**Kick-off: family electric cargo bike**

We need a low-step, pedal-assisted cargo bike with a long rear carrier. City parents want one bike for the school run and the shopping, kept in a shared bike shed and ridden in ordinary clothes all year. Plan for 3,000 a year.

**Loads**
- Rider of 100 kg; one or two children on the rear carrier, 65 kg together; 8 kg of shopping in front.
- A child may climb on by standing on one foot support with full weight.
- The shopping must not make the steering heavy.

**Riding**
- Assistance within the 250 W and 25 km/h limits.
- Climb a 6 % street fully laden.
- 50 km on a charge, reckoned at 10 Wh/km. Charge on the bike or indoors, and lock the energy store against theft.
- The bar must turn at least 45 degrees each way.
- Cobbles, rain and road salt are normal. Owners won't oil the drive.

**Size**
- At most 2.25 m long and 750 mm wide, for shed and gateway.
- At most 42 kg without load.
- Step-over height of 700 mm or less.
- One frame size; the saddle height must adjust by at least 150 mm, since parents share the bike.

**Children**
- They need something to hold on every side, and their feet and coats must stay out of the wheel.
- The bike must stand by itself while they are lifted on.

**Fixed points**
- 62-559 tyres, which our dealers stock.
- EN 15194 for the assisted bicycle and EN 17860 for the cargo bike.

**Who makes it**
We are a mid-sized bicycle maker with sheet, tube, machining, joining and finishing work in house. Our regular suppliers cover castings, forgings, mouldings, composites, extrusions, springs, textiles, electronics and catalogue bicycle parts.

The designer's answer:

**Where the weight goes**

I take 1,000 N on the saddle, 640 N on the rear seat, 80 N in front and 640 N on one footboard. With a bike of about 38 kg, 211 kg rolls.

The children decide the wheelbase. A cushion 640 mm long seats two. With the cranks 568 mm ahead of the rear axle, its middle lies 65 mm behind that axle and takes only 640 × 65 / 1,230 = 34 N off the front wheel. An ordinary rear end of 450 mm would put the middle 183 mm behind and take off about 105 N. Stretching the bike to the 2.25 m limit would add some 240 mm of wheelbase and widen every turn, with little left to gain in balance. I settle on 1,230 mm.

The rear carrier is a separate black weldment, bolted to both dropouts and to a bridge between the seatstays. Welded into the frame, it would close the space through which the belt has to pass. If the whole 640 N sits at the cushion's rear edge, the front tab pulls with 640 × 386 / 315 = 784 N, shared by two M6 screws.

The front tray could sit on the fork, but 8 kg about 230 mm ahead of the steering axis would swing with the bar. I fix it to the frame on two 16 mm bosses through the down tube, 59 mm apart. They take 80 × 275 / 59 = 373 N as a couple, over four M8 bolts.

**The hill and the belt**

On 6 %, slope and rolling drag make about 145 N, or 49 Nm at a wheel of 341 mm radius. Through 50 and 22 teeth that is 112 Nm at the cranks with the hub at 1:1. A mid motor of 85 Nm leaves 27 Nm to the rider. A front hub motor would have to give about 37 Nm at wheel speed, and no gear would help it on steeper streets. At 1:1 the cranks turn at only about 30 rpm there, so I buy a stepless gear hub to raise the cadence.

A chain wants oil, so the drive is a toothed belt, 140 teeth of 11 mm. A belt can't be opened, so the frame must be. The right seatstay stops 8 mm short of its dropout, the belt is about 6 mm thick, and a screwed link bridges the gap.

A rider standing on a 170 mm crank adds 170 Nm to the motor's 85, so the belt pulls 255 / 0.0875 = 2,900 N. About 2,500 N of it lands on the right side. The axle sits in two S355 steel sliders, each pushed back by an M5 jack screw: 2,500 / 14.2 = 176 MPa. Slots give about 10 mm of travel to set the tension.

**Keeping the rear wheel in**

The sliders' slots open downward, so the wheel drops out with the caliper left on. That settles where the caliper goes. With 750 N of grip at the rear tyre, the brake torque is 256 Nm and the pads drag with 3.1 kN at 81.5 mm radius. Behind the axle, that force would pull the wheel down out of its slots against roughly 1 kN of wheel load. Above the axle it lies nearly across them.

The torque goes through a tongue on the left slider into the dropout, and on into the stays. Their joints lie 71 mm apart, so each sees about 3.6 kN. A screwed link like the right one would hold about 2 × 8 kN × 0.15 = 2.4 kN by friction, so the left stay has no gap and is welded.

**A battery inside an open tube**

A pack under the cushion would raise the children by about 70 mm. I put it in the down tube, a 70 × 72 mm channel open below. An open channel is weak in twist, so a 2 mm web behind the battery, two bulkheads and a plate under the flare box it in; the headlamp and display leads run behind the web. The battery hangs on a hook at its foot, with a latch and a safety catch above. The bought pack holds 625 Wh, and a socket on the motor cradle charges it on the bike.

The top tube drops low and is merged with the down tube by two gussets. The seat tube is 40 mm outside and bored to 35. With the saddle at its highest and the rider sitting 60 mm behind its clamp, 1,000 N acts 151 mm behind the tube's axis at the seatstays, which gives 58 MPa in bending. On a bump the post's links swing up to 17 mm further back; three times the load then makes about 204 MPa, thrust along the tube included, still below 240. That leaves out the two 3 mm vents and the welds at that height, where cracks would start: fatigue there has to be worked out, and the wall thickened if it falls short.

**Making it, 3,000 times**

Frame and carriers are 6061. Tubes are mitred or bent with one radius each. Down tube and cradle are pressed in the T4 temper, and both dropouts are machined from one forging. Flat brackets are laser cut. Each weldment is TIG welded, then solution-treated and aged as a whole, which restores the strength lost at the seams; closed tubes need 3 mm vents for that. Headset seats and the post's bore are finished afterwards, and powder coat goes on last.

At this volume moulds are worth making, so the five drive and battery covers are ASA with 2.5 mm walls and draft. Spoke guards are die-cut polypropylene, and mudguards are rolled from one 6063 section. Discs are hardened 420 stainless.

Drive unit, battery, hub, 80 mm fork, suspension seatpost, brakes, bar, cranks, rims, lamps, frame lock and two-leg stand are bought. A keyed headset cup and a lug on the steerer stop the bar at 55 degrees.

**Order of assembly**

Frame first, then harness, drive unit, battery and covers, then fork and controls, lock and stand. The belt goes through the gap before the link and the carrier close it. Rail, rear mudguard, guards, left slider with its caliper, and cushion follow. Then come rear wheel, chainset, front wheel, footboards, tray and saddle.

**Check against the brief**

- Length: met, 2,011 mm from rail to front tyre, of 2,250 allowed.
- Width: met, about 672 mm over the grips against 750; the padded rail is 545 mm.
- Mass: estimated at 38 kg against 42; to be weighed.
- Step-over: met, about 600 mm halfway along the low run and 625 mm at the bend, under the 700 mm limit.
- Saddle: met, 169 mm for the 150 asked, with 100 mm of post left in the tube.
- Steering: met, 55 degrees each way, where 45 would do.
- Hill: to be ridden; by the sum above the rider adds 27 Nm at the cranks, before losses.
- Range: 625 / 10 = 62 km by the brief's figure; to be ridden.
- Assistance limits: the drive unit is rated 250 W; its 25 km/h cut-off is to be tested.
- Steering with shopping: met, the tray is fixed to the frame.
- Drive without oil, and 62-559 tyres: met, by the toothed belt and the 559 rims.
- Ordinary clothes: to be tried in skirts and wide trousers. A ring beside the front sprocket, a guard where the belt runs on to it, and mudguards on both wheels are drawn.
- Charging: not shown yet. The socket on the bike is drawn, and the pack comes out with its key. The 36 V charger, and the adapter that would join it to the pack's contacts indoors, aren't in the model yet; both must be chosen with the pack and added to the parts.
- Theft: met. The latch and the catch are keyed. Hex keys take off the head and foot covers, and would then free the lock or the socket with its hook, so the four M5 screws of these two have security heads, with a pin that keeps a hex key out.
- Holding on: not met yet. The rail runs behind and along both sides, with its front legs and a rung ahead, but its strength is a weak spot, below.
- Feet and coats: to be tested with children. Guards stand on both sides of the rear wheel, cut out round the brake on the left. If they ended above the carrier's strut, they would leave 67 mm over the footboards' rims, and about 210 mm at their rear corner, enough for a small foot. So behind the axle they reach down to 317 mm from the floor, 25 mm below the rims, and back over the tyre's side: their rear edge stays at least 320 mm from the axle, and the rim ends at 286. Two ties hold each guard to the strut, which runs on to the rear for the second. Behind and above the caliper the left guard leaves about 6 mm; ahead of it, where the hose passes, strut and seatstay leave gaps of about 16 mm at most.
- Cobbles, rain and salt: to be tested.
- Rider, children, tray and footboard loads: to be tested on first samples.
- Standing alone: not met. The feet are about 455 mm apart, and a child's 640 N on one footboard tips the bike over the line from rear tyre to foot: 640 × 0.18 = 115 Nm against 373 × 0.22 = 82 Nm from its own weight over the cranks. The stand must move back, its feet under the footboards' outer edges, halfway along; its mount has to be worked out, then tested with children. The cranks can't turn fully while the stand is down.
- EN 15194 and EN 17860: to be tested.
- Volume: every process above suits 3,000 a year.

Weak spots, of which only the front axle's hex key and the extra steps to take out battery and belt can stay:
- The rail should first yield near 450 N, an estimate, which is light for an adult who leans on it. That can't stay: the children's 640 N is already more, so its tubes, its feet and the plates that carry them must grow, sized for that adult and load-tested, at some cost in mass.
- The right spoke guard runs only 4 mm from the belt, and a foot could press it in. It needs a stiffening rib or a further tie there.
- Saddle height and front axle need a hex key. As parents share the bike, the seat collar must get a quick-release lever.
- The bar must be turned left to take the battery out.
- Cables outside the tubes still need clips, to be drawn before release, brake hoses first.
- The twist grip turns 120 degrees; whether that covers the hub's whole range must be confirmed.
- A later belt change means unbolting the carrier's right foot and springing it aside.

**Not yet safe to climb on**

The model that follows still has the old stand and rail. Both must change before its release.

design.py (build123d, millimetres) builds the pieces and their assembly, and ends with product, the parts list, where each made piece names the folder of its shop programs. Its other words: bodies: what moves as one, the first standing still; joins: how the copies of a body hold; joints: a tree, each at 0 in the pose drawn; holds_by: the pair that keeps a setting, or hand, or load; flexible: thin and springy; stops: copies that meet at the end of a range; loops: pins that close a linkage; couples: gears, screws, belts and cables; rolls: how it runs on the floor; cables: drawn only; order: each copy with the way it comes from, and how far; show: about six seconds of the product at work; stands: false if it is held, hung or bolted down; comes_out: pulls right out; along: threaded on before the wire is fixed; seat: steadied by a rider; carries: the load of its use; yearly: how many are made in a year; spec: the ratings, loads, sizes and flows of such a product. Part 1 of 5:

FILE: design.py
"""Midtail electric cargo bike: x forward from the rear axle, y to the rider's left, z up from the floor."""
import math
from dataclasses import dataclass
from functools import cache

from build123d import *


RIGHT, LEFT = SIDES = (-1, 1)
X, Y, Z = Vector(1, 0, 0), Vector(0, 1, 0), Vector(0, 0, 1)
PITCHES = {4: 0.7, 5: 0.8, 6: 1, 8: 1.25, 10: 1, 12: 1}  # coarse, but fine on the axle and the spindle
PRESS, SEAM, ROOT_GAP = 0.09, 0.3, 0.18  # interference of a pressed seat; gap at a weld or a cover; gap at a butt weld
VENT_D = 3  # every tube that its welds close is vented, for welding, oven and quench
CUT, UP = Mode.SUBTRACT, (Align.CENTER, Align.CENTER, Align.MIN)


def polar(r, angle):
    return r * math.cos(math.radians(angle)), r * math.sin(math.radians(angle))


def sloped(x, z, angle):
    """Axes in the middle plane, with x raised by the angle."""
    c, s = polar(1, angle)
    return Plane((x, 0, z), x_dir=(c, 0, s), z_dir=(-s, 0, c))


def upright(x=0, y=0, z=0):
    """Axes of a side view: x forward, y up, z to the right."""
    return Plane((x, y, z), x_dir=X, z_dir=-Y)


def at(plane, x, y, z):
    return plane.from_local_coords((x, y, z))


def xz(point):
    return point.X, point.Z


def flip(point, side=LEFT):
    """A point of the right side, on the given side."""
    p = Vector(point)
    return Vector(p.X, -side * p.Y, p.Z)


def towards(a, b, x):
    """The point at x on the line from a to b."""
    a, b = Vector(a), Vector(b)
    return a + (b - a) * ((x - a.X) / (b.X - a.X))


@dataclass
class Tube:
    """A tube through points, bent at one radius and notched for the tubes that it meets."""
    size: object  # diameter, or (depth, width, corner radius)
    wall: float  # 0 for flat bar
    points: list
    radius: float = 0
    notches: tuple = ()  # (point, direction, diameter)

    def plane(self, side=RIGHT):
        a, b, *rest = [flip(p, side) for p in self.points]
        along = (b - a).normalized()
        across = rest[0] - b if rest else flip(self.notches[0][1], side) if self.notches else along.cross(Y)
        return Plane(a, x_dir=across - along * across.dot(along), z_dir=along)

    def place(self, side=RIGHT):
        return self.plane(side).location

    def other_hand(self):
        return Tube(self.size, self.wall, [flip(p) for p in self.points], self.radius, [(flip(p), flip(w), d) for p, w, d in self.notches])

    def path(self):
        return [self.plane().to_local_coords(Vector(p)) for p in self.points]

    def cuts(self):
        """Each notch in the tube's own axes: where the hole saw starts and ends, and its diameter."""
        width = self.size[0] if isinstance(self.size, tuple) else self.size
        reach = [(Vector(p), Vector(w).normalized() * 1.6 * width, d) for p, w, d in self.notches]
        return [(self.plane().to_local_coords(p - w), self.plane().to_local_coords(p + w), d) for p, w, d in reach]


def link(d, a, way_a, d_a, b, way_b, d_b, wall=1.5):
    """A straight tube notched at both ends."""
    return Tube(d, wall, [a, b], notches=[(a, way_a, d_a), (b, way_b, d_b)])


def both_sides(points):
    return [*points, *(flip(p) for p in reversed(points))]


# Geometry
WHEEL_R, WHEELBASE, HEAD_ANGLE, SEAT_ANGLE, DOWN_ANGLE, FORK_OFFSET = 341, 1230, 70, 75, 59.5, 42
CRANK_X, CRANK_Z, CRADLE_LENGTH = 568, 299, 154
REAR, FRONT, CRANK = upright(0, 0, WHEEL_R), upright(WHEELBASE, 0, WHEEL_R), upright(CRANK_X, 0, CRANK_Z)
HEAD = sloped(*xz(at(sloped(WHEELBASE, WHEEL_R, 90 - HEAD_ANGLE), -FORK_OFFSET, 0, 0)), 90 - HEAD_ANGLE)  # z is the steering axis
SEAT = sloped(523, 384, 90 - SEAT_ANGLE)  # z is the seat tube, on the cradle's top
DOWN = sloped(*xz(at(SEAT, CRADLE_LENGTH, 0, 0)), DOWN_ANGLE)  # x runs up the down tube's back

# Frame
HEAD_D, HEAD_BORE, HEAD_FOOT, HEAD_TOP, HEAD_SEAT, CUP_SPIGOT, BEARING_HIGH, HEAD_CHAMFERS = 65, 53, 504, 678, 56, 20, 8, (0.5, 1.5)
UPPER_SEAT, UPPER_FLANGE, KEY_WIDE, KEY_R, KEY_DEEP = 12, 3, 5, 30.5, 10  # ZS56 cup and the notch that keys its steering stop
DOWN_WIDE, DOWN_DEEP, DOWN_WALL, DOWN_CORNER, FLARE_R, CRADLE_WALL = 70, 72, 3, 14, 45, 4
WEB_T, BULKHEADS, GUSSET_FROM, GUSSET_BELOW = 2, (1, 459), 385, 9.5  # a web and two bulkheads box the down tube in
SEAT_D, SEAT_WALL, SEAT_LENGTH, SLIT_WIDE, SLIT_LONG, POST_D, POST_FOOT = 40, 3, 376, 3, 32, 34.9, 250
SEAT_BORE = [((0, 0, SEAT_LENGTH), (0, 0, 96), 35)]  # opened for the post after welding
STAY_Y, CHAIN_Z, CHAIN_FROM, CHAIN_SECTION, STAY_WALL = 79.5, 337, 72, (20, 35, 6), 2
YOKE_X, YOKE_LONG, YOKE_HALF, YOKE_Y, YOKE_WALL = 445, 30, 48, 37, 3
YOKE_SECTION = (YOKE_LONG, CHAIN_SECTION[1], 4)
CHAIN_A, CHAIN_B = Vector(CHAIN_FROM, -STAY_Y, CHAIN_Z), Vector(YOKE_X, -YOKE_Y, CHAIN_Z)
CHAIN_ANGLE = math.degrees(math.atan2(STAY_Y - YOKE_Y, YOKE_X - CHAIN_FROM))
STAND_PLATE_T, STAND_BOLTS = 10, [(428, y) for y in (-11, 11)]
STAND_TOP = CHAIN_Z - CHAIN_SECTION[1] / 2 - STAND_PLATE_T
STAY_FOOT = sloped(60.5, 429, -32)  # z runs up the seatstay's lower leg
STAY_KNEE, STAY_TOP = at(STAY_FOOT, 0, -STAY_Y, 149), at(SEAT, 0, -8.5, 298)
SPLIT_LONG, SPLIT_CAP, SPLIT_AT, SPLIT_GAP, SPLIT_LAP, SPLIT_PITCH = 34, 6, -28, 8, 17, 17  # a link bridges the gap that lets the belt in
WELD_LAP, WELD_BEVEL = 10, 4  # the left stay takes the brake's torque: it has no gap, and its end is welded to the dropout
BRIDGE_X, BRIDGE_LONG, BRIDGE_HIGH = 303.5, 25, 20
BRIDGE_Z = round(towards(STAY_KNEE, STAY_TOP, BRIDGE_X).Z)
TAB_SCREWS, LOCK_SCREWS, LOCK_X = (-10, 10), (-21, 21), 4
BOSS_D, BOSS_BORE, BOSS_HALF, BOSSES = 16, 6.8, 41, [(946, 861), (966, 805)]
TOP_TUBE = Tube((45, 40, 12), 2.5, [at(SEAT, 6, 0, 165), at(SEAT, 217, 0, 165), at(HEAD, 0, 0, 664)], 135,
                [(at(SEAT, 0, 0, 165), SEAT.z_dir, SEAT_D), (at(HEAD, 0, 0, 660), HEAD.z_dir, HEAD_D)])  # of one section
CABLE_PORTS, DOWN_PORT, PORT_D = [at(SEAT, 45, 0, 161), at(HEAD, -75, 0, 617)], Vector(474, DOWN_WIDE / 2, -26), 12
HARNESS = [Vector(x, 22, z) for x, z in ((-39, -21), (7, -7), (464, -7))]  # in the down tube's axes: four leads to the bar, behind the battery
LEADS, SLEEVE = [Vector(0, y, z) for y in SIDES for z in SIDES], Tube((5, 5, 1.5), 0.5, [at(DOWN, *q) for q in (towards(*HARNESS[:2], -28), *HARNESS[1:])], 20)
CLIP_AT = 8  # from the sleeve's lower end
CAGE_SCREWS, RIVET_NUT, EYELET_AT, EYELET, CHARGER_X, CHARGER_D = [at(SEAT, x, 0, 142.5) for x in (92, 156)], (7, 9), 72, (10, 6), 95, 20
SEATSTAY = Tube((32, 20, 8), STAY_WALL, [at(STAY_FOOT, 0, -STAY_Y, 0), STAY_KNEE, STAY_TOP], 96, [(at(SEAT, 0, 0, 298), SEAT.z_dir, SEAT_D)])

# Rear axle, 135 spacing; plates are drawn from the axle
HUB_HALF, SLIDER_T, DROPOUT_T, PLATE_T = 67.5, 7, 10, 5
DROPOUT_Y = HUB_HALF + SLIDER_T
FOOT_Y = DROPOUT_Y + DROPOUT_T
SLIDER_Z, SLIDER_NOSE, ADJUST_SLOT, AXLE_FLATS = 30, 42, (18.5, 8.5), 8  # the slots tension the belt
SLIDER_BOLTS = [(x, SLIDER_Z) for x in (-13, 15)]
TONGUE_WIDE, TONGUE_HIGH, GROOVE_WIDE, GROOVE_DEEP, GROOVE_ENDS = 12, 3, 12.15, 3.5, (-46, 50)  # they take the brake's torque
LUG_FROM, LUG_HALF, JACK_Z, JACK_IN, JACK_SEAT, JACK_RELIEF = 52, 12.5, 25, 8, 63, 6  # a jack screw pushes each slider back
DISC_D, DISC_T, DISC_CIRCLE, DISC_OFFSET = 180, 2, 44, 15.5  # six-bolt disc mount, as far in on the front hub as on the rear
CALIPER_HOLES = [polar(49.7, 14), polar(87.3, -16.3)]  # IS 2000 mount, 51 apart; its front pattern on both wheels, for one adapter
TRACK_WIDE = 17
REAR_CALIPER, FRONT_CALIPER, PAD_R, SINK_D = 98, 180, (DISC_D - TRACK_WIDE) / 2, 13.5  # above the axle, the rear brake doesn't pull the wheel out of its slots

# Wheels: 559 bead seat
SPOKES, SPOKE_D, RIM_IN, RIM_BED, RIM_WELL, BEAD_SEAT, RIM_OUT, RIM_HALF = 32, 2, 266, 268.5, 276, 279.5, 286, 18
RIM_HOOK = [(RIM_OUT, 14.3), (284.4, 14.3), (283.6, 15.5), (BEAD_SEAT, 15.5)]  # ETRTO crotchet flange
RIM_SECTION = [(RIM_IN, 7), (273, 16), (278, RIM_HALF), (RIM_OUT, RIM_HALF), *RIM_HOOK, (BEAD_SEAT, 11), (RIM_WELL, 6)]
RIM_CHAMBER = [(RIM_BED, 6), (274.5, 14), (277.8, 15), (277.8, 11.5), (274.3, 6.5)]
NIPPLE_HOLE, ACCESS_HOLE, VALVE_D, FLANGE_T = 4.5, 8, 8, 3
SPOKE_ANGLES = [(k + 0.5) * 360 / SPOKES for k in range(SPOKES)]
FRONT_LACING, REAR_LACING = (29, 22, 3), (62.5, 28, 2)  # radius of the holes, flange from the middle, crossings
FRONT_HALF, TYRE_HALF = 55, 31  # 15 x 110 through axle
MUDGUARD_R, REAR_MUDGUARD_R, MUDGUARD_T, FRONT_ARC, REAR_ARC = 356, 375, 1.5, (77, 196), (-4, 170)
MUDGUARD_SECTION = [(0, 14), (-3, 26), (-8, 35), (-15, 35), (-15, 33.5), (-8.4, 33.5), (-4.4, 25.4), (-MUDGUARD_T, 13.8)]
ARCH_ANGLE, STAY_ANGLES, STAY_D, STAY_ROOT = 109, (139, 178), 3.5, Vector(1137, -66, 420)

# Drive: 11 mm pitch belt
PITCH, FRONT_TEETH, REAR_TEETH, BELT_LINE, BELT_WIDE, SPROCKET_T, GAP_D, GAP_DEEP, DRIVER_D = 11, 50, 22, 52, 12, 10, 6.5, 4.5, 35
FRONT_TIP, REAR_TIP = (round(n * PITCH / 2 / math.pi - 1, 1) for n in (FRONT_TEETH, REAR_TEETH))
RING_R, RING_SEAT, SHOULDER_T, SPROCKET_OPENING = 65, 57.5, 3, (73, 16)  # 130 bolt circle; the spider's shoulders centre the ring
RING_BOLTS, SHOULDER_D = [polar(RING_R, 90 + 72 * k) for k in range(5)], 2 * RING_SEAT - 0.08
SPIDER_Z, SPIDER_T, GUARD_RING_T, FIN_T = BELT_LINE + SPROCKET_T / 2, 5, 2, 1.2  # a fin in each sprocket runs in the belt's groove
SPIDER_SPLINE, DRIVER_SPLINE = (36, 31, 12), (DRIVER_D, 32.6, 9)  # tips, roots, teeth; the hub's is the nine-spline driver
DRIVER_SEAT, DRIVER_T, SPROCKET_RECESS, DRUM_Z, DRUM_T, CABLE_STOP = BELT_LINE - SPROCKET_T / 2, 3, 46, 59, 4.5, (44, 8)
ISIS_D, ISIS_LONG, EXTRACTOR = 21.8, 16, (22, 8)  # ISIS: ten round flutes on a 1 degree taper; M22 x 1 extractor thread
CRANK_LENGTH, CRANK_Y, CRANK_T, PEDAL_THREAD, PEDAL_PITCH = 170, 72, 18, 14.29, 1.27  # 9/16 x 20 pedal thread
MOTOR_HALF, SHIM_T, COVER_HALF, COVER_WALL = DOWN_WIDE / 2 - CRADLE_WALL, 1.6, 44, 2.5  # shims take up the room at the left cheek
MOTOR_BOLTS, COVER_SCREWS = [(-66, 41), (46, 47), (129, 69)], [(92, 55), (132, 16), (-30, -30)]  # from the spindle
BATTERY_FROM, BATTERY_TO, COVER_FROM, COVER_HIGH, HEAD_COVER_SCREW = 25, 405, -32, 15, 420
HOOK_X, HOOK_Z, END_SLOPE, END_PLAY, BATTERY_DROP = 31, -70, 0.2, 0.5, 3  # the battery swings out about the hook at its foot
LATCH, LATCH_TRAVEL, CATCH, CATCH_TRAVEL = (390.5, 406, -16, -2, -50, -42), 7, (392, 406, 4, 16, -70, -62), 10  # the key draws one, then the other
MOUNT_BARS, MOUNT_SCREWS, MOUNT_BAR, TAPE_T = (15, 422), (-10, 10), (15, 36, 10), 1
BELT_GUARD, BELT_GUARD_X = dict(top=104, wide=31, t=2, r=2), (-75, -18)

# Fork, bar and seat, along the steering axis and the seat tube
LEG_X, LEG_Y, STANCHION_D, TRAVEL, STEERER_D, CROWN_TOP, STEER = 15, 66, 32, 80, 28.6, 473, 55  # 1 1/8 inch steerer
CUP_FOOT, CUP_D, CUP_BEARING, LIMIT_R, LIMIT_HALF = 476, 64, 52, 26, 15
CUP_PLAY = 0.05  # the lower bearing is pressed on the steerer, and slips into its greased cup
COVER_TOP, STEM_FOOT, STEM_TOP, BAR_X, BAR_H = 690, 716, 763, 69, 747
BAR_D, CLAMP_D, BAR_MIDDLE, PLATE_FRONT = 22.2, 31.8, at(HEAD, BAR_X, 0, BAR_H), BAR_X + 24  # standard grip and clamp sizes
BAR = Tube(BAR_D, 3, both_sides([(858, -325, 1072), (975, -125, 1089), BAR_MIDDLE - Y * 48]), 55)
LEVER_AT, LEVER_PIVOT, LEVER_BITE, LEVER_SWING, PAD_GAP, TWIST = 170, (46, -4), 12, 30, 0.3, 120  # the pads bite long before the lever's stop
COLLAR_HIGH, COLLAR_D, COLLAR_SCREW, COLLAR_EAR, SADDLE_RAIL = 14, 48, -28, 11, (362, 22, 980)
STAND_PIVOT, STAND_LEG, LEG_FOLDED, LEG_DOWN = Vector(436, -27, 192), 305, Vector(-0.94, -0.31, -0.1), Vector(0.36, -0.66, -0.66)
STAND_SWING = round(LEG_FOLDED.get_angle(LEG_DOWN))  # down, the legs stand past centre, and the weight holds them on their stops
POST_HEAD, POST_PIVOTS, LINK_LONG, LINK_LEAN, LINK_SWING, LINK_HALF = 519, [(x, 533.5) for x in (-13, 37.5)], 55, 8, 22, 12

# Rear carrier, rail and footboards; each closed hoop is butt-welded at its seam, which is drawn open
HOOP_D, HOOP_Y, HOOP_Z, HOOP_BACK, HOOP_NOSE = 18, 75, 707, -345, 318
DECK_Z = HOOP_Z + HOOP_D / 2
HOOP = Tube(HOOP_D, 2, both_sides([(HOOP_BACK, -SEAM, HOOP_Z), (HOOP_BACK, -HOOP_Y, HOOP_Z), (225, -HOOP_Y, HOOP_Z), (HOOP_NOSE, -57, HOOP_Z)]), 40)
STRUT_D, STRUT_Y, STRUT_Z, STRUT_KNEE, STRUT_NOSE = 16, 84, 393, Vector(122, -84, 582), Vector(HOOP_NOSE, -55, 664)
STRUT = Tube(STRUT_D, 2, both_sides([(-270, -STRUT_Y, STRUT_Z), (0, -STRUT_Y, STRUT_Z), STRUT_KNEE, STRUT_NOSE]), 36)
STRUT_UNDER = STRUT_Z - WHEEL_R - math.sqrt((STRUT_D / 2) ** 2 - (FOOT_Y - STRUT_Y) ** 2)
REAR_UPRIGHT = link(14, (-280, -HOOP_Y, HOOP_Z), X, HOOP_D, (-180, -STRUT_Y, STRUT_Z), X, STRUT_D)
MIDDLE_UPRIGHT = link(14, (-102, -HOOP_Y, HOOP_Z), X, HOOP_D, (-26, -STRUT_Y, STRUT_Z), X, STRUT_D)
FRONT_UPRIGHT = link(14, (106, -HOOP_Y, HOOP_Z), X, HOOP_D, towards(STRUT_KNEE, STRUT_NOSE, 146), STRUT_NOSE - STRUT_KNEE, STRUT_D)
NOSE_POST = link(14, (HOOP_NOSE, -17, HOOP_Z), Y, HOOP_D, (HOOP_NOSE, -17, STRUT_NOSE.Z), Y, STRUT_D)
CROSS_PLATES, CUSHION_SCREW_Y, BRACKET_T = (-250, 0, 160), 48, 4
BRACKET_ANGLE, STRIP = 142, (3, 20)  # a bracket carries the rear mudguard's tail
BRACKET_FOOT, BRACKET_WAY = at(REAR, *polar(REAR_MUDGUARD_R + STRIP[0] / 2, BRACKET_ANGLE), 0), sloped(0, 0, BRACKET_ANGLE).z_dir
BRACKET = Tube(STRIP, 0, [*((CROSS_PLATES[0] + x, 0, DECK_Z - STRIP[0] / 2) for x in (12, -20)), towards(BRACKET_FOOT, BRACKET_FOOT + BRACKET_WAY, CROSS_PLATES[0] - 20),
                          BRACKET_FOOT + BRACKET_WAY * 12], 9)
TAIL_X, TAIL_SCREWS, LAMP_SCREWS, LAMP_SEAT = HOOP_BACK - HOOP_D / 2, [(-25, -19), (25, -19)], [(-25, -45), (25, -45)], 9
CUSHION_FROM, CUSHION_TO, CUSHION_WIDE, CUSHION_HIGH, BOARD_T, PILOT_D, RELIEF_D, CLOTH = -385, 255, 168, 29, 8, 3.2, 8, 1
RAIL_D, RAIL_Y, RAIL_Z, RAIL_BACK, RAIL_FRONT, RAIL_SEAT_X, RAIL_SCREWS, FOOT_T = 16, 260, 932, -432, 204, 290, (-14, 14), 8
RAIL_FOOT, RAIL_KNEE = Vector(RAIL_SEAT_X, -40, DECK_Z + PLATE_T + FOOT_T), Vector(RAIL_FRONT, -140, RAIL_Z)
RAIL_TOE = RAIL_FOOT + (RAIL_FOOT - RAIL_KNEE).normalized() * FOOT_T / 2
RAIL = Tube(RAIL_D, 2, both_sides([RAIL_TOE, RAIL_KNEE, (RAIL_FRONT, -RAIL_Y, RAIL_Z), (RAIL_BACK, -RAIL_Y, RAIL_Z)]), 42)
RUNG_END = towards(RAIL_FOOT, RAIL_KNEE, 256)
RUNG = link(14, RUNG_END, RAIL_KNEE - RAIL_FOOT, RAIL_D, flip(RUNG_END), flip(RAIL_KNEE - RAIL_FOOT), RAIL_D)
RAIL_LEG = Tube(14, 2, [(TAIL_X - 2 * BRACKET_T, -60, HOOP_Z), (-425, -60, HOOP_Z), (RAIL_BACK, -188, RAIL_Z)], 30, [((RAIL_BACK, -188, RAIL_Z), Y, RAIL_D)])
PAD_D, PAD_FROM, PAD_LONG = 25, -388, 548
BOARD_D, BOARD_Z, BOARD_X, BOARD_LONG, BOARD_WIDE, BOARD_R, DECK_T = 16, 324, -60, 450, 128, 36, 3
DECK_RIM, DECK_OVER, DECK_BEND, DRAINS, DRAIN_D = 10, 7.5, 7.5, [(x, 0) for x in (-150, 0, 150)], 6
BOARD_Y = FOOT_Y + 2 * FOOT_T + BOARD_D / 2
BOARD_CORNERS = [(SEAM, 0), (BOARD_LONG / 2, 0), (BOARD_LONG / 2, BOARD_WIDE), (-BOARD_LONG / 2, BOARD_WIDE), (-BOARD_LONG / 2, 0), (-SEAM, 0)]
BOARD_HOOP = Tube(BOARD_D, 3, [(BOARD_X + x, -BOARD_Y - y, BOARD_Z) for x, y in BOARD_CORNERS], BOARD_R)
HANGER_BOLTS, TAB_X = [(-172, 28), (-148, 28)], -49
TAB_BOLTS = [(TAB_X + x, 8) for x in (-10, 10)]
GUARD_Y, GUARD_Z, GUARD_LEAN, GUARD_T, STRAP_T, STRAP_WIDE, WEB = 64, 362, 3.8, 1.5, 1.2, 10, 8
GUARD_TOP, GUARD_LOW, GUARD_FOOT = 330, 47, -45  # behind the axle, the guards reach below the footboards' rims
GUARD = [(-268, GUARD_TOP), (-252, 190), (-325, GUARD_LOW), (-325, GUARD_FOOT), (-58, GUARD_FOOT), (-58, GUARD_LOW), (60, GUARD_LOW), (78, 0), (252, 0), (208, 160),
         (192, 178), (162, GUARD_TOP)]
CALIPER_BAY = [(-50, 97), (42, 97)]  # in the left guard, close round the caliper, but clear of its hose
TOP_STRAPS, LOW_STRAPS, STAY_STRAPS = (-130, 20, 130), (-105, -250), (135, 212)

# Front carrier
TRAY_D, TRAY_TUBE, TRAY_Z, TRAY_BACK, TRAY_NOSE, TRAY_Y, TRAY_R, ARM_Y, EYE_D, EYE_LONG = 14, 12, 890, 1044, 1396, 210, 32, 52, 20, 22
FLOOR, FLOOR_LONG, FLOOR_Y, FLOOR_T, BEARER_Z = sloped(1078, 818, 6), 308, 188, 2, -11.5
UPPER_HOOP = Tube(TRAY_D, 1.5, both_sides([(TRAY_BACK, -SEAM, TRAY_Z), (TRAY_BACK, -TRAY_Y, TRAY_Z), (TRAY_NOSE, -TRAY_Y, TRAY_Z)]), TRAY_R)

LOWER_HOOP = Tube(TRAY_D, 1.5, both_sides([at(FLOOR, 0, -SEAM, 0), at(FLOOR, 0, -FLOOR_Y, 0), at(FLOOR, FLOOR_LONG, -FLOOR_Y, 0)]), TRAY_R)
FRONT_POST = link(TRAY_TUBE, at(FLOOR, FLOOR_LONG, -56, 0), Y, TRAY_D, (TRAY_NOSE, -56, TRAY_Z), Y, TRAY_D)
INNER_POST = link(TRAY_TUBE, at(FLOOR, 0, -68, 0), Y, TRAY_D, (TRAY_BACK, -68, TRAY_Z), Y, TRAY_D)
CORNER_POST = link(TRAY_TUBE, at(FLOOR, 0, -150, 0), Y, TRAY_D, (TRAY_BACK, -171, TRAY_Z), Y, TRAY_D)
UPPER_EYE, LOWER_EYE = (Vector(x, -ARM_Y, z) for x, z in BOSSES)
ARM = link(TRAY_TUBE, UPPER_EYE, Y, EYE_D, (TRAY_BACK, -ARM_Y, TRAY_Z), Y, TRAY_D, wall=2)

BEARER = Tube(TRAY_TUBE, 2, [LOWER_EYE, at(FLOOR, -22, -ARM_Y, BEARER_Z), at(FLOOR, FLOOR_LONG + 6, -ARM_Y, BEARER_Z)], 40,
              [(LOWER_EYE, Y, EYE_D), *((at(FLOOR, x, -ARM_Y, 0), Y, TRAY_D) for x in (0, FLOOR_LONG))])
GUSSET_T, LASHINGS = 3, (85, 215)
RING_LUG, RING_LUG_HOLE, RING_LUG_REACH, RING_LUG_FROM = 20, 8, 10, 22  # beside each lashing, and at the foot of the middle uprights


def rod(a, b, d, mode=Mode.ADD):
    a, b = Vector(a), Vector(b)
    with Locations(Plane(a, z_dir=b - a)):
        Cylinder(d / 2, (b - a).length, align=UP, mode=mode)


def block(x0, x1, y0, y1, z0, z1, mode=Mode.ADD):
    with Locations(((x0 + x1) / 2, (y0 + y1) / 2, (z0 + z1) / 2)):
        Box(abs(x1 - x0), abs(y1 - y0), abs(z1 - z0), mode=mode)


def outline(points, r=0, mode=Mode.ADD):
    with BuildSketch(mode=Mode.PRIVATE) as shape:
        Polygon(*points, align=None)
        if r:
            fillet(shape.vertices(), r)
    add(shape.sketch, mode=mode)


def circles(points, d, mode=CUT):
    with Locations(*points):
        Circle(d / 2, mode=mode)


def mirrored(half):
    return [*half, *((r, -z) for r, z in reversed(half))]


def turned(profile, r=0):
    """A solid of revolution about z from (radius, z) corners."""
    with BuildPart() as p:
        with BuildSketch(Plane.XZ):
            outline(profile)
            if r:
                fillet([v for v in vertices() if v.X > 0], r)
        revolve()
    return p.part


def ring(inner, outer, z0, z1):
    return turned([(inner / 2, z0), (outer / 2, z0), (outer / 2, z1), (inner / 2, z1)])


def slab(points, y0, y1, r=0, edge=0):
    """A side view, extruded across from y0 to y1."""
    with BuildPart() as p:
        with BuildSketch(upright(y=max(y0, y1))):
            outline(points, r)
        extrude(amount=abs(y1 - y0))
        if edge:
            fillet([e for f in p.faces().filter_by(Axis.Y) for e in f.edges()], edge)
    return p.part


def plate(points, thick, r, holes=(), d=6.6, slots=()):
    with BuildPart() as p:
        with BuildSketch():
            outline(points, r)
            if holes:
                circles(holes, d)
            if slots:
                with Locations(*slots):
                    SlotOverall(*ADJUST_SLOT, mode=CUT)
        extrude(amount=thick)
    return p.part


def oblong(x0, x1, y0, y1):
    return [(x0, y0), (x1, y0), (x1, y1), (x0, y1)]


def bored(part, holes):
    """The part less round holes, each (from, to, diameter)."""
    with BuildPart() as p:
        add(part)
        for a, b, d in holes:
            rod(a, b, d, CUT)
    return p.part


def wire(points, d, radius):
    with BuildPart() as p:
        with BuildLine() as path:
            FilletPolyline(*points, radius=radius)
        with BuildSketch(Plane(points[0], z_dir=Vector(points[1]) - Vector(points[0]))):
            Circle(d / 2)
        sweep(path=path.line)
    return p.part


def section(size, wall):
    if not wall:
        Rectangle(*size)
    elif isinstance(size, tuple):
        RectangleRounded(*size)
        RectangleRounded(size[0] - 2 * wall, size[1] - 2 * wall, size[2] - wall, mode=CUT)
    else:
        Circle(size / 2)
        Circle(size / 2 - wall, mode=CUT)


def tube(t, holes=()):
    with BuildPart() as p:
        with BuildLine() as path:
            FilletPolyline(*t.path(), radius=t.radius) if t.radius else Line(*t.path())
        with BuildSketch():
            section(t.size, t.wall)
        sweep(path=path.line)
    return bored(p.part, [*t.cuts(), *holes])


def vent(t, point, way):
    """A hole in the tube's wall, that way from a point of its axis."""
    return (*(t.plane().to_local_coords(point + way.normalized() * r) for r in (t.size / 2 + 1, t.size / 2 - t.wall - 1)), VENT_D)


def vents_under(t, end, *links):
    """Holes in the tube's wall that the start (0) or the end (1) of each link covers, on both sides."""
    holes = []
    for branch in links:
        point, run = Vector(branch.points[end]), Vector(branch.notches[end][1]).normalized()
        way = Vector(branch.points[1 - end]) - point
        lean = run * way.dot(run)
        foot = point + lean * t.size / 2 / (way - lean).length
        holes += [vent(t, flip(foot, s), flip(way - lean, s)) for s in SIDES]
    return holes


def swing_slot(r, start, angle, d, z0, z1):
    """The arc in which a stop peg runs."""
    with BuildPart() as p:
        with BuildSketch(Plane.XY.offset(z0)):
            SlotArc(Edge.make_circle(r, start_angle=start, end_angle=start + angle), d)
        extrude(amount=z1 - z0)
    return p.part


def band(r0, r1, apart):
    """The outline round two circles, the second one along x."""
    angle = math.degrees(math.acos((r0 - r1) / apart))
    (a, b), (c, d) = polar(r0, angle), polar(r1, angle)
    with BuildSketch() as s:
        with BuildLine():
            ThreePointArc((a, b), (-r0, 0), (a, -b))
            ThreePointArc((apart + c, d), (apart + r1, 0), (apart + c, -d))
            Line((a, b), (apart + c, d))
            Line((a, -b), (apart + c, -d))
        make_face()
    return s.sketch


# ---- Frame
def channel(x0, x1, inset=0, deep=170):
    """What the down tube and the cradle are pressed to: its back at z = 0, its sides hanging down."""
    with BuildPart() as p:
        block(x0, x1, inset - DOWN_WIDE / 2, DOWN_WIDE / 2 - inset, -deep, -inset)
        fillet(p.edges().filter_by(Axis.X).group_by(Axis.Z)[-1], DOWN_CORNER - inset)
    return p.part


def seen_from(plane, point):
    return xz(plane.to_local_coords(Vector(point)))


def from_crank(x, z, y=0):
    return Vector(CRANK_X + x, y, CRANK_Z + z)


KEYHOLE = Vector(BATTERY_TO + 15, DOWN_WIDE / 2, -50)  # for the battery's key
FLARE_ANGLE = DOWN_ANGLE + HEAD_ANGLE - 90
FLARE_END = seen_from(DOWN, at(HEAD, 0, 0, HEAD_FOOT + 3))
FLARE_KNEE = (FLARE_END[0] + (DOWN_DEEP + FLARE_END[1]) / math.tan(math.radians(FLARE_ANGLE)), -DOWN_DEEP)
DOWN_HOLES = [(DOWN.to_local_coords(at(HEAD, 0, 0, HEAD_FOOT)), DOWN.to_local_coords(at(HEAD, 0, 0, HEAD_TOP)), HEAD_D),
              *((DOWN.to_local_coords(Vector(x, -BOSS_HALF, z)), DOWN.to_local_coords(Vector(x, BOSS_HALF, z)), BOSS_D) for x, z in BOSSES),
              (DOWN_PORT + Y * 2, DOWN_PORT - Y * 6, PORT_D), (KEYHOLE + Y * 2, KEYHOLE - Y * 6, 18)]
CRADLE_HOLES = [(SEAT.to_local_coords(from_crank(x, z, -DOWN_WIDE / 2)), SEAT.to_local_coords(from_crank(x, z, DOWN_WIDE / 2)), 8.5) for x, z in MOTOR_BOLTS]
CRADLE_HOLES += [((x, 0, 1), (x, 0, -CRADLE_WALL - 1), d) for x, d in ((CHARGER_X, CHARGER_D), (0, 12))]  # the second drains the seat tube
PORT_HOLES = [(*(TOP_TUBE.plane().to_local_coords(q + Y * y) for y in ys), PORT_D) for q, ys in zip(CABLE_PORTS, ((-22, 22), (22, 0)))]
CAGE_HOLES = [(*(TOP_TUBE.plane().to_local_coords(q + SEAT.z_dir * z) for z in (0, TOP_TUBE.wall)), RIVET_NUT[0]) for q in CAGE_SCREWS]  # bottle cage mount, 64 apart
EYELET_TAPS = [((0, 0, EYELET[1]), (0, 0, 0), 5)]
SEAT_VENTS = [(*((*polar(r, 180 + s * 35), SEAT.to_local_coords(STAY_TOP).Z) for r in (SEAT_D / 2 + 1, SEAT_D / 2 - SEAT_WALL - 1)), VENT_D) for s in SIDES]  # under the seatstays
YOKE_VENTS = [((-YOKE_LONG / 2, 0, s * YOKE_Y), (YOKE_WALL - YOKE_LONG / 2, 0, s * YOKE_Y), VENT_D) for s in SIDES]  # under the chainstays


def make_head_tube():
    r, seat, bore = HEAD_D / 2, (HEAD_SEAT - PRESS) / 2, HEAD_BORE / 2
    top, (low, high) = HEAD_TOP - HEAD_FOOT, HEAD_CHAMFERS
    with BuildPart() as p:
        add(turned([(seat, 0), (r - low, 0), (r, low), (r, top - high), (r - high, top), (seat, top), (seat, top - UPPER_SEAT - 1), (bore, top - UPPER_SEAT - 1),
                    (bore, CUP_SPIGOT + 2), (seat, CUP_SPIGOT + 2)]))
        add(headset_key(KEY_WIDE, top - KEY_DEEP, top), mode=CUT)
    return p.part


def headset_key(wide, z0, z1):
    with BuildPart() as p:
        with BuildSketch(Plane.XY.offset(z0)):
            SlotCenterPoint((HEAD_BORE / 2, 0), (KEY_R - KEY_WIDE / 2, 0), wide)
        extrude(amount=z1 - z0)
    return p.part


def make_down_tube():
    with BuildPart() as p:
        with BuildSketch(upright()):
            outline([(-5, 5), (-5, -DOWN_DEEP), FLARE_KNEE, FLARE_END, seen_from(DOWN, at(HEAD, 0, 0, HEAD_TOP))])
            fillet(vertices().sort_by_distance((*FLARE_KNEE, 0))[0], FLARE_R)
            offset(amount=-SEAM)
        extrude(amount=DOWN_WIDE, both=True)
        add(channel(0, 650), mode=Mode.INTERSECT)
        add(channel(-10, 650, DOWN_WALL), mode=CUT)
    return bored(p.part, DOWN_HOLES)


INNER_HALF, WEB_Z = DOWN_WIDE / 2 - DOWN_WALL, -DOWN_WALL - MOUNT_BAR[2]
FLARE = sloped(*FLARE_KNEE, -FLARE_ANGLE)  # x runs along the flare's edge to the steering axis


def make_tube_web():  # closes a chamber behind the battery, in which the cables run
    r, (long, wide, _) = DOWN_CORNER - DOWN_WALL, MOUNT_BAR
    half = INNER_HALF - r + math.sqrt(r ** 2 - (DOWN_CORNER + WEB_Z + WEB_T) ** 2)
    with BuildPart() as p:
        with BuildSketch():
            outline(oblong(*(x + DOWN_WALL for x in BULKHEADS), -half, half), 1)
            with Locations(*[(x, 0) for x in MOUNT_BARS]):
                RectangleRounded(long + 1, wide + 1, 0.5, mode=CUT)
        extrude(amount=WEB_T)
    return p.part


def make_bulkhead():
    with BuildPart() as p:
        with BuildSketch():
            outline(oblong(-INNER_HALF, INNER_HALF, 1 - DOWN_DEEP, WEB_Z), 2)
            with Locations((0, -34)):
                RectangleRounded(22, 30, 8, mode=CUT)  # for cables, and to drain
        extrude(amount=DOWN_WALL)
    return p.part


def make_flare_plate():  # closes the down tube between the bulkhead and the head tube
    long = math.dist(FLARE_KNEE, FLARE_END)
    with BuildPart() as p:
        with BuildSketch():
            outline(oblong(1, long - 14, -INNER_HALF, INNER_HALF), 1)
            circles([(long, 0)], HEAD_D)
        extrude(amount=DOWN_WALL)
    return p.part


def make_top_gusset():
    """Merges the top tube with the down tube's back."""
    behind = math.sqrt(HEAD_D ** 2 - TOP_TUBE.size[1] ** 2) / 2
    a, b = (DOWN.to_local_coords(at(HEAD, -behind, 0, z)) for z in (HEAD_FOOT, HEAD_TOP))
    c, d = (DOWN.to_local_coords(q) - Z * GUSSET_BELOW for q in TOP_TUBE.points[1:])
    foot, top = a + (b - a) * (a.Z / (a.Z - b.Z)), a + (b - a) * ((c - a).cross(d - c).Y / (b - a).cross(d - c).Y)
    return plate([(GUSSET_FROM - 10, 0), xz(foot), xz(top), xz(towards(c, d, GUSSET_FROM)), (GUSSET_FROM + 8, 16)], GUSSET_T, 1.5)


def make_cradle():
    back = YOKE_X + YOKE_LONG - CRANK_X
    lower = [from_crank(x, z) for x, z in [(back, 85), (back, 22), (-54, 24), (-36, 40), (20, 40), (34, 33), (58, 33), (76, 69), (106, 69), (118, 54), (142, 54)]]
    with BuildPart() as p:
        with BuildSketch(upright()):
            outline([seen_from(SEAT, q) for q in [*lower, at(DOWN, -ROOT_GAP, 0, SEAM - DOWN_DEEP), at(DOWN, -ROOT_GAP, 0, 10)]])
            fillet(vertices().sort_by(Axis.X)[2:-1].filter_by(lambda v: v.Y < -20), 8)
        extrude(amount=DOWN_WIDE, both=True)
        add(channel(-80, 240), mode=Mode.INTERSECT)
        add(channel(-80, 240, CRADLE_WALL), mode=CUT)
    return bored(p.part, CRADLE_HOLES)


def make_top_tube():
    return tube(TOP_TUBE, PORT_HOLES + CAGE_HOLES)


def make_eyelet():
    return bored(ring(0, EYELET[0], 0, EYELET[1]), EYELET_TAPS)


def make_seat_tube():
    with BuildPart() as p:
        add(ring(SEAT_D - 2 * SEAT_WALL, SEAT_D, 0, SEAT_LENGTH))
        with BuildSketch(Plane.YZ):
            with Locations((0, SEAT_LENGTH)):
                SlotOverall(2 * SLIT_LONG, SLIT_WIDE, rotation=90)
        extrude(amount=-SEAT_D, mode=CUT)
    return bored(p.part, SEAT_BORE + SEAT_VENTS)


def make_chainstay():
    long = (CHAIN_B - CHAIN_A).length
    with BuildPart() as p:
        with BuildSketch(Plane.YZ.offset(-10)):
            section(CHAIN_SECTION, STAY_WALL)
        extrude(amount=long + 20)
        for x, keep in ((0, Keep.TOP), (long, Keep.BOTTOM)):
            split(bisect_by=Plane((x, 0, 0), z_dir=(*polar(1, -CHAIN_ANGLE), 0)), keep=keep)
    return p.part


def make_yoke():
    with BuildPart() as p:
        with BuildSketch():
            section(YOKE_SECTION, YOKE_WALL)
        extrude(amount=YOKE_HALF, both=True)
    return bored(p.part, YOKE_VENTS)


def make_seatstay_right():
    return tube(SEATSTAY)


def make_seatstay_left():
    return tube(SEATSTAY.other_hand())


def bridge(long, high, face, holes):
    """A bar across y, mitred to the inner faces of two stays; face is the right one."""
    with BuildPart() as p:
        Box(long, 120, high)
        for side in SIDES:
            split(bisect_by=Plane(flip(face[0], side), z_dir=flip(face[1], side)))
    return bored(p.part, holes)


STAY_NORMAL = SEATSTAY.plane().y_dir * math.copysign(1, SEATSTAY.plane().y_dir.Y)
STAY_BRIDGE_FACE = (STAY_KNEE + STAY_NORMAL * SEATSTAY.size[1] / 2 - Vector(BRIDGE_X, 0, BRIDGE_Z), STAY_NORMAL)
STAY_BRIDGE_TAPS = [*(((BRIDGE_LONG / 2, y, 0), (-BRIDGE_LONG / 2, y, 0), 6) for y in TAB_SCREWS),
                    *(((LOCK_X, y, -BRIDGE_HIGH / 2), (LOCK_X, y, BRIDGE_HIGH / 2), 5) for y in LOCK_SCREWS)]
CHAIN_BRIDGE, CHAIN_NORMAL = 15, Vector(*polar(1, 90 + CHAIN_ANGLE))
CHAIN_BRIDGE_AT = Vector(REAR_MUDGUARD_R + CHAIN_BRIDGE / 2, 0, WHEEL_R)
CHAIN_BRIDGE_FACE = (CHAIN_A + CHAIN_NORMAL * CHAIN_SECTION[0] / 2 - CHAIN_BRIDGE_AT, CHAIN_NORMAL)
CHAIN_BRIDGE_TAPS = [((-CHAIN_BRIDGE / 2, 0, 0), (CHAIN_BRIDGE / 2, 0, 0), 5)]


def make_stay_bridge():
    return bridge(BRIDGE_LONG, BRIDGE_HIGH, STAY_BRIDGE_FACE, STAY_BRIDGE_TAPS)


def make_chain_bridge():
    return bridge(CHAIN_BRIDGE, CHAIN_BRIDGE, CHAIN_BRIDGE_FACE, CHAIN_BRIDGE_TAPS)


def make_stand_plate():
    return plate(oblong(-18, 40, -44, 44), STAND_PLATE_T, 6, [(0, y) for _, y in STAND_BOLTS], 9)


def from_axle(point):
    return point.X, point.Z - WHEEL_R


SPLIT_ROWS = [[(x, SPLIT_AT + s * (SPLIT_GAP + SPLIT_LAP + 1) / 2) for x in (-SPLIT_PITCH / 2, SPLIT_PITCH / 2)] for s in SIDES]
SPLIT_SCREWS = [from_axle(at(STAY_FOOT, x, 0, z)) for row in SPLIT_ROWS for x, z in row]


def dropout_forging():
    low, high = (CHAIN_Z - WHEEL_R + s * (CHAIN_SECTION[1] / 2 + 1) for s in SIDES)
    seat = [from_axle(at(STAY_FOOT, s * SPLIT_LONG / 2, 0, SPLIT_AT - SPLIT_GAP / 2)) for s in (1, -1)]
    with BuildPart() as p:
        with BuildSketch():  # the lug that the chainstay is welded to
            outline([(LUG_FROM - 5, low), (CHAIN_FROM, low), (CHAIN_FROM, high), (JACK_SEAT + 2, high), (JACK_SEAT + 2, 33), (LUG_FROM - 5, 33)], 3)
        extrude(amount=LUG_HALF, both=True, taper=3)
        for s in SIDES:
            add(slab([(0, s * DROPOUT_T / 2), (LUG_FROM, s * DROPOUT_T / 2), (LUG_FROM + 1, s * 22), (0, s * 22)], -40, 40, 2), mode=CUT)
        with BuildSketch():
            outline([(-40, 13), (16, 13), (38, low + 1), (62, low + 1), (62, 34), *seat, (6, 43), (-40, 43)], 3)
        extrude(amount=DROPOUT_T / 2, both=True, taper=3)
    return p.part


def jack_tap(side):
    return [((JACK_SEAT, JACK_Z, side * JACK_IN), (LUG_FROM - 1, JACK_Z, side * JACK_IN), 5)]


def dropout(side):
    """One forging for both sides, machined from the face toward the wheel."""
    with BuildPart() as p:
        add(dropout_forging())
        with BuildSketch():
            if side == RIGHT:
                circles(SPLIT_SCREWS[:2], 6, Mode.ADD)
            with Locations(*SLIDER_BOLTS):
                SlotOverall(*ADJUST_SLOT)
        extrude(amount=DROPOUT_T, both=True, mode=CUT)
        with BuildSketch(Plane.XY.offset(side * (DROPOUT_T / 2 - GROOVE_DEEP))):
            outline(oblong(*GROOVE_ENDS, SLIDER_Z - GROOVE_WIDE / 2, SLIDER_Z + GROOVE_WIDE / 2), 3)
        extrude(amount=side * GROOVE_DEEP, mode=CUT)
        with BuildSketch(Plane.XY.offset(side * (JACK_IN - JACK_RELIEF))):  # the lock nut's seat
            with Locations((JACK_SEAT + 3, JACK_Z + JACK_RELIEF)):
                SlotOverall(4 * JACK_RELIEF + 6, 6, rotation=90)
        extrude(amount=side * LUG_HALF, mode=CUT)
    return bored(p.part, jack_tap(side))


def make_dropout_right():
    return dropout(RIGHT)


def make_dropout_left():
    return dropout(LEFT)


SPLIT_FACE, LINK_FACE = DROPOUT_T / 2, DROPOUT_T / 2 + SLIDER_T
SPLIT_LOW, SPLIT_HIGH = (SPLIT_AT + s * SPLIT_GAP / 2 for s in SIDES)
STAY_END_SECTION = [(-LINK_FACE, 0), (-LINK_FACE, -5), (-9, -8), (-9, SPLIT_HIGH), (SPLIT_FACE, SPLIT_HIGH), (SPLIT_FACE, -SPLIT_CAP), (LINK_FACE, -SPLIT_CAP), (LINK_FACE, 0)]
WELDED_END_SECTION = [*STAY_END_SECTION[:3], (-SPLIT_FACE, SPLIT_HIGH), (-SPLIT_FACE, SPLIT_LOW + WELD_BEVEL), (WELD_BEVEL - SPLIT_FACE, SPLIT_LOW), (SPLIT_FACE, SPLIT_LOW),
                      (SPLIT_FACE, SPLIT_LOW - WELD_LAP), (LINK_FACE, SPLIT_LOW - WELD_LAP), (LINK_FACE, 0)]  # flush outside, where the carrier's foot passes
STAY_END_TAPS = [((x, SPLIT_FACE, z), (x, -9, z), 6) for x, z in SPLIT_ROWS[1]]
LINK_SECTION = [(y, SPLIT_AT + z) for y, z in mirrored([(-SPLIT_FACE, SPLIT_GAP / 2 - 0.2), (SPLIT_FACE, SPLIT_GAP / 2 - 0.2), (SPLIT_FACE, SPLIT_GAP / 2 + SPLIT_LAP),
                                                        (LINK_FACE, SPLIT_GAP / 2 + SPLIT_LAP)])]
LINK_HOLES = [((x, LINK_FACE, z), (x, SPLIT_FACE, z), 6.6) for row in SPLIT_ROWS for x, z in row]


def split_piece(corners, holes):
    with BuildPart() as p:
        with BuildSketch(Plane.YZ):
            outline(corners)
        extrude(amount=SPLIT_LONG / 2, both=True)
    return bored(p.part, holes)


def make_stay_end():
    return split_piece(STAY_END_SECTION, STAY_END_TAPS)


def make_stay_end_left():
    return split_piece(WELDED_END_SECTION, [])


def make_split_link():
    return split_piece(LINK_SECTION, LINK_HOLES)


SLIDER_PLATE, SENSOR_X = SLIDER_T + TONGUE_HIGH, -44

SLIDER_BACKS = {RIGHT: [(-36, 41), (-36, 20), (-17, -16)],
                LEFT: [(9, 50), (9, 60), (23, 82), (21, 96), (4, 96), (-30, 54), (-36, 41), (-36, 20), (-52, 8), (-52, -8), (-17, -16)]}  # with the caliper's mount
SLIDER_TAPS = [((x, z, SLIDER_PLATE), (x, z, 0), 8) for x, z in SLIDER_BOLTS]
SENSOR_TAPS = [((SENSOR_X, 0, SLIDER_PLATE), (SENSOR_X, 0, TONGUE_HIGH), 4)]
REAR_CALIPER_HOLES = [Vector(q).rotate(Axis.Z, REAR_CALIPER) + Z * TONGUE_HIGH for q in CALIPER_HOLES]

def slider_blank(side):
    gap = AXLE_FLATS / 2 + 0.1
    return plate([(SLIDER_NOSE, 17), (SLIDER_NOSE, 37), (32, 41), *SLIDER_BACKS[side], (-gap, -16), (-gap, 5.2), (gap, 5.2), (gap, -16), (17, -16), (27, 10)], SLIDER_PLATE, 1.5)


def slider(side):
    """Its tongue, on the outer face, runs in the dropout's groove."""
    with BuildPart() as p:
        add(slider_blank(side))
        for s in SIDES:
            block(-60, 60, SLIDER_Z + s * TONGUE_WIDE / 2, SLIDER_Z + s * 70, *((SLIDER_T, SLIDER_PLATE) if side == RIGHT else (0, TONGUE_HIGH)), CUT)
    return bored(p.part, SLIDER_TAPS)


def make_slider_right():
    return slider(RIGHT)


def make_slider_left():
    with BuildPart() as p:
        add(slider(LEFT))
        with Locations(*[Plane(q, z_dir=-Z) for q in REAR_CALIPER_HOLES]):
            CounterSinkHole(3.3, SINK_D / 2, SLIDER_T, 90)
    return bored(p.part, SENSOR_TAPS)


BOSS_TAPS = [((0, 0, s * BOSS_HALF), (0, 0, s * (BOSS_HALF - 22)), 8) for s in SIDES]
MOUNT_TAPS = [((0, y, -MOUNT_BAR[2] / 2), (0, y, MOUNT_BAR[2] / 2), 5) for y in MOUNT_SCREWS]


def make_carrier_boss():
    return bored(ring(BOSS_BORE, BOSS_D, -BOSS_HALF, BOSS_HALF), BOSS_TAPS)


def make_mount_bar():  # carries the battery's socket or lock
    with BuildPart() as p:
        Box(*MOUNT_BAR)
    return bored(p.part, MOUNT_TAPS)


# ---- Headset and seat collar
def cup_blank():
    r, seat, spigot, top = CUP_D / 2, (CUP_BEARING + CUP_PLAY) / 2, HEAD_SEAT / 2, HEAD_FOOT - CUP_FOOT
    return [(seat, 0), (r - 0.5, 0), (r, 0.5), (r, top), (spigot, top), (spigot, top + CUP_SPIGOT - 1), (spigot - 0.5, top + CUP_SPIGOT), (24, top + CUP_SPIGOT),
            (24, BEARING_HIGH), (seat, BEARING_HIGH)]


def make_headset_cup():
    return turned(cup_blank())


SPACER_BORE = 28.75
COVER_FOOT = HEAD_TOP + UPPER_FLANGE + 1
HEADSET_COVER = [(SPACER_BORE / 2, 0), (31, 0), (31, 2), (24, COVER_TOP - COVER_FOOT), (SPACER_BORE / 2, COVER_TOP - COVER_FOOT)]
HEADSET_SPACER = [(SPACER_BORE / 2, 0), (24, 0), (24, STEM_FOOT - COVER_TOP - 2), (22, STEM_FOOT - COVER_TOP), (SPACER_BORE / 2, STEM_FOOT - COVER_TOP)]


def make_headset_cover():
    return turned(HEADSET_COVER)


def make_headset_spacer():
    return turned(HEADSET_SPACER)


COLLAR_HOLES = [((COLLAR_SCREW, -COLLAR_EAR, COLLAR_HIGH / 2), (COLLAR_SCREW, 0, COLLAR_HIGH / 2), 6.6),
                ((COLLAR_SCREW, COLLAR_EAR, COLLAR_HIGH / 2), (COLLAR_SCREW, 0, COLLAR_HIGH / 2), 6)]


def collar_outline():
    with BuildSketch() as s:
        Circle(COLLAR_D / 2)
        outline(oblong(COLLAR_SCREW - 8, 0, -COLLAR_EAR, COLLAR_EAR), 3)
        fillet(s.vertices().filter_by(lambda v: abs(math.hypot(v.X, v.Y) - COLLAR_D / 2) < 0.01 and v.X < 0), 6)
    return s.sketch


def collar_blank():
    with BuildPart() as p:
        with BuildSketch():
            add(collar_outline())
            Circle(SEAT_D / 2, mode=CUT)
            outline(oblong(-COLLAR_D, 0, -SLIT_WIDE / 2, SLIT_WIDE / 2), mode=CUT)
        extrude(amount=COLLAR_HIGH)
    return p.part


def make_seat_collar():
    return bored(collar_blank(), COLLAR_HOLES)


# ---- Wheels
RIM_HOLES = [*(((*polar(RIM_IN + 14, a), 0), (*polar(r, a), 0), d) for a in SPOKE_ANGLES for r, d in ((RIM_BED + 3, ACCESS_HOLE), (RIM_IN - 3, NIPPLE_HOLE))),
             ((0, -RIM_IN - 14, 0), (0, 3 - RIM_IN, 0), VALVE_D)]


def make_rim():  # its sleeved joint isn't drawn
    with BuildPart() as p:
        with BuildSketch(Plane.XZ):
            outline(mirrored(RIM_SECTION))
            outline(mirrored(RIM_CHAMBER), mode=CUT)
        revolve()
        add([Solid.make_cylinder(d / 2, math.dist(a, b), Plane(a, z_dir=Vector(b) - Vector(a))) for a, b, d in RIM_HOLES], mode=CUT)
    return p.part


def make_disc():
    with BuildPart() as p:
        with BuildSketch():
            section(DISC_D, TRACK_WIDE)
            Circle(28)
            with PolarLocations(0, 6):
                SlotArc(Edge.make_three_point_arc((23, 0), polar(49, 36), polar(78, 52)), 8)
            with PolarLocations(PAD_R, 30):
                SlotOverall(12, 5, rotation=45, mode=CUT)
            Circle(17, mode=CUT)
            with PolarLocations(DISC_CIRCLE / 2, 6):
                Circle(2.65, mode=CUT)
        extrude(amount=DISC_T)
    return p.part


FRONT_MUDGUARD, REAR_MUDGUARD = (MUDGUARD_R, FRONT_ARC, [ARCH_ANGLE]), (REAR_MUDGUARD_R, REAR_ARC, [0, BRACKET_ANGLE, 90])


def mudguard_holes(radius, angles):
    return [((*polar(radius + 1, a), 0), (*polar(radius - 4, a), 0), 5.5) for a in angles]


def mudguard(radius, arc, screws):
    with BuildPart() as p:
        with BuildSketch(Plane.XZ.rotated((0, 0, arc[0]))):
            outline(mirrored([(radius + r, z) for r, z in MUDGUARD_SECTION]))
        revolve(revolution_arc=arc[1] - arc[0])
    return bored(p.part, mudguard_holes(radius, screws))


def make_front_mudguard():
    return mudguard(*FRONT_MUDGUARD)


def make_rear_mudguard():
    return mudguard(*REAR_MUDGUARD)


BRACKET_HOLES = [(*(BRACKET.plane().to_local_coords(q + way * s * STRIP[0]) for s in SIDES), 5.5)
                 for q, way in ((Vector(CROSS_PLATES[0], 0, DECK_Z - STRIP[0] / 2), Z), (BRACKET_FOOT, BRACKET_WAY.cross(Y)))]


def make_mudguard_bracket():
    return tube(BRACKET, BRACKET_HOLES)


STAY_EYES = [at(FRONT, *polar(MUDGUARD_R - 10, a), 41) for a in STAY_ANGLES]
STAY_WAYS = [(eye - STAY_ROOT).normalized() for eye in STAY_EYES]
STAY_LENGTHS = [round((eye - STAY_ROOT).length) - 20 for eye in STAY_EYES]


def make_upper_stay():
    return ring(0, STAY_D, 0, STAY_LENGTHS[0])


def make_lower_stay():
    return ring(0, STAY_D, 0, STAY_LENGTHS[1])


# ---- Drive
def teeth(tip, count):
    Circle(tip)
    with PolarLocations(tip, count):
        SlotOverall(2 * GAP_DEEP, GAP_D, mode=CUT)


def spline(tips, roots, count, play=0):
    flanks = ((roots, -0.32 - play), (tips, -0.2 - play), (tips, 0.2 + play), (roots, 0.32 + play))
    return [polar(size / 2, (k + share) * 360 / count) for k in range(count) for size, share in flanks]


def lugged_ring(inner, lug):
    """The opening of a ring with five lugs on the bolt circle."""
    with BuildSketch() as s:
        Circle(inner)
        with PolarLocations(inner, 5, 90):
            SlotOverall(2 * (inner - RING_R) + lug, lug, mode=CUT)
    return s.sketch


RING_TAPS = [((x, y, SPROCKET_T), (x, y, 0), 6) for x, y in RING_BOLTS]
SPIDER_HOLES = [((x, y, SHOULDER_T + SPIDER_T), (x, y, SHOULDER_T), 6.6) for x, y in RING_BOLTS]


def make_front_sprocket():
    with BuildPart() as p:
        with BuildSketch():
            teeth(FRONT_TIP, FRONT_TEETH)
            add(lugged_ring(*SPROCKET_OPENING), mode=CUT)
            Circle(RING_SEAT, mode=CUT)
            circles(RING_BOLTS, 6)
        extrude(amount=SPROCKET_T)
        add(ring(2 * (FRONT_TIP - GAP_DEEP - 1), 2 * FRONT_TIP, (SPROCKET_T - FIN_T) / 2, (SPROCKET_T + FIN_T) / 2))
    return p.part
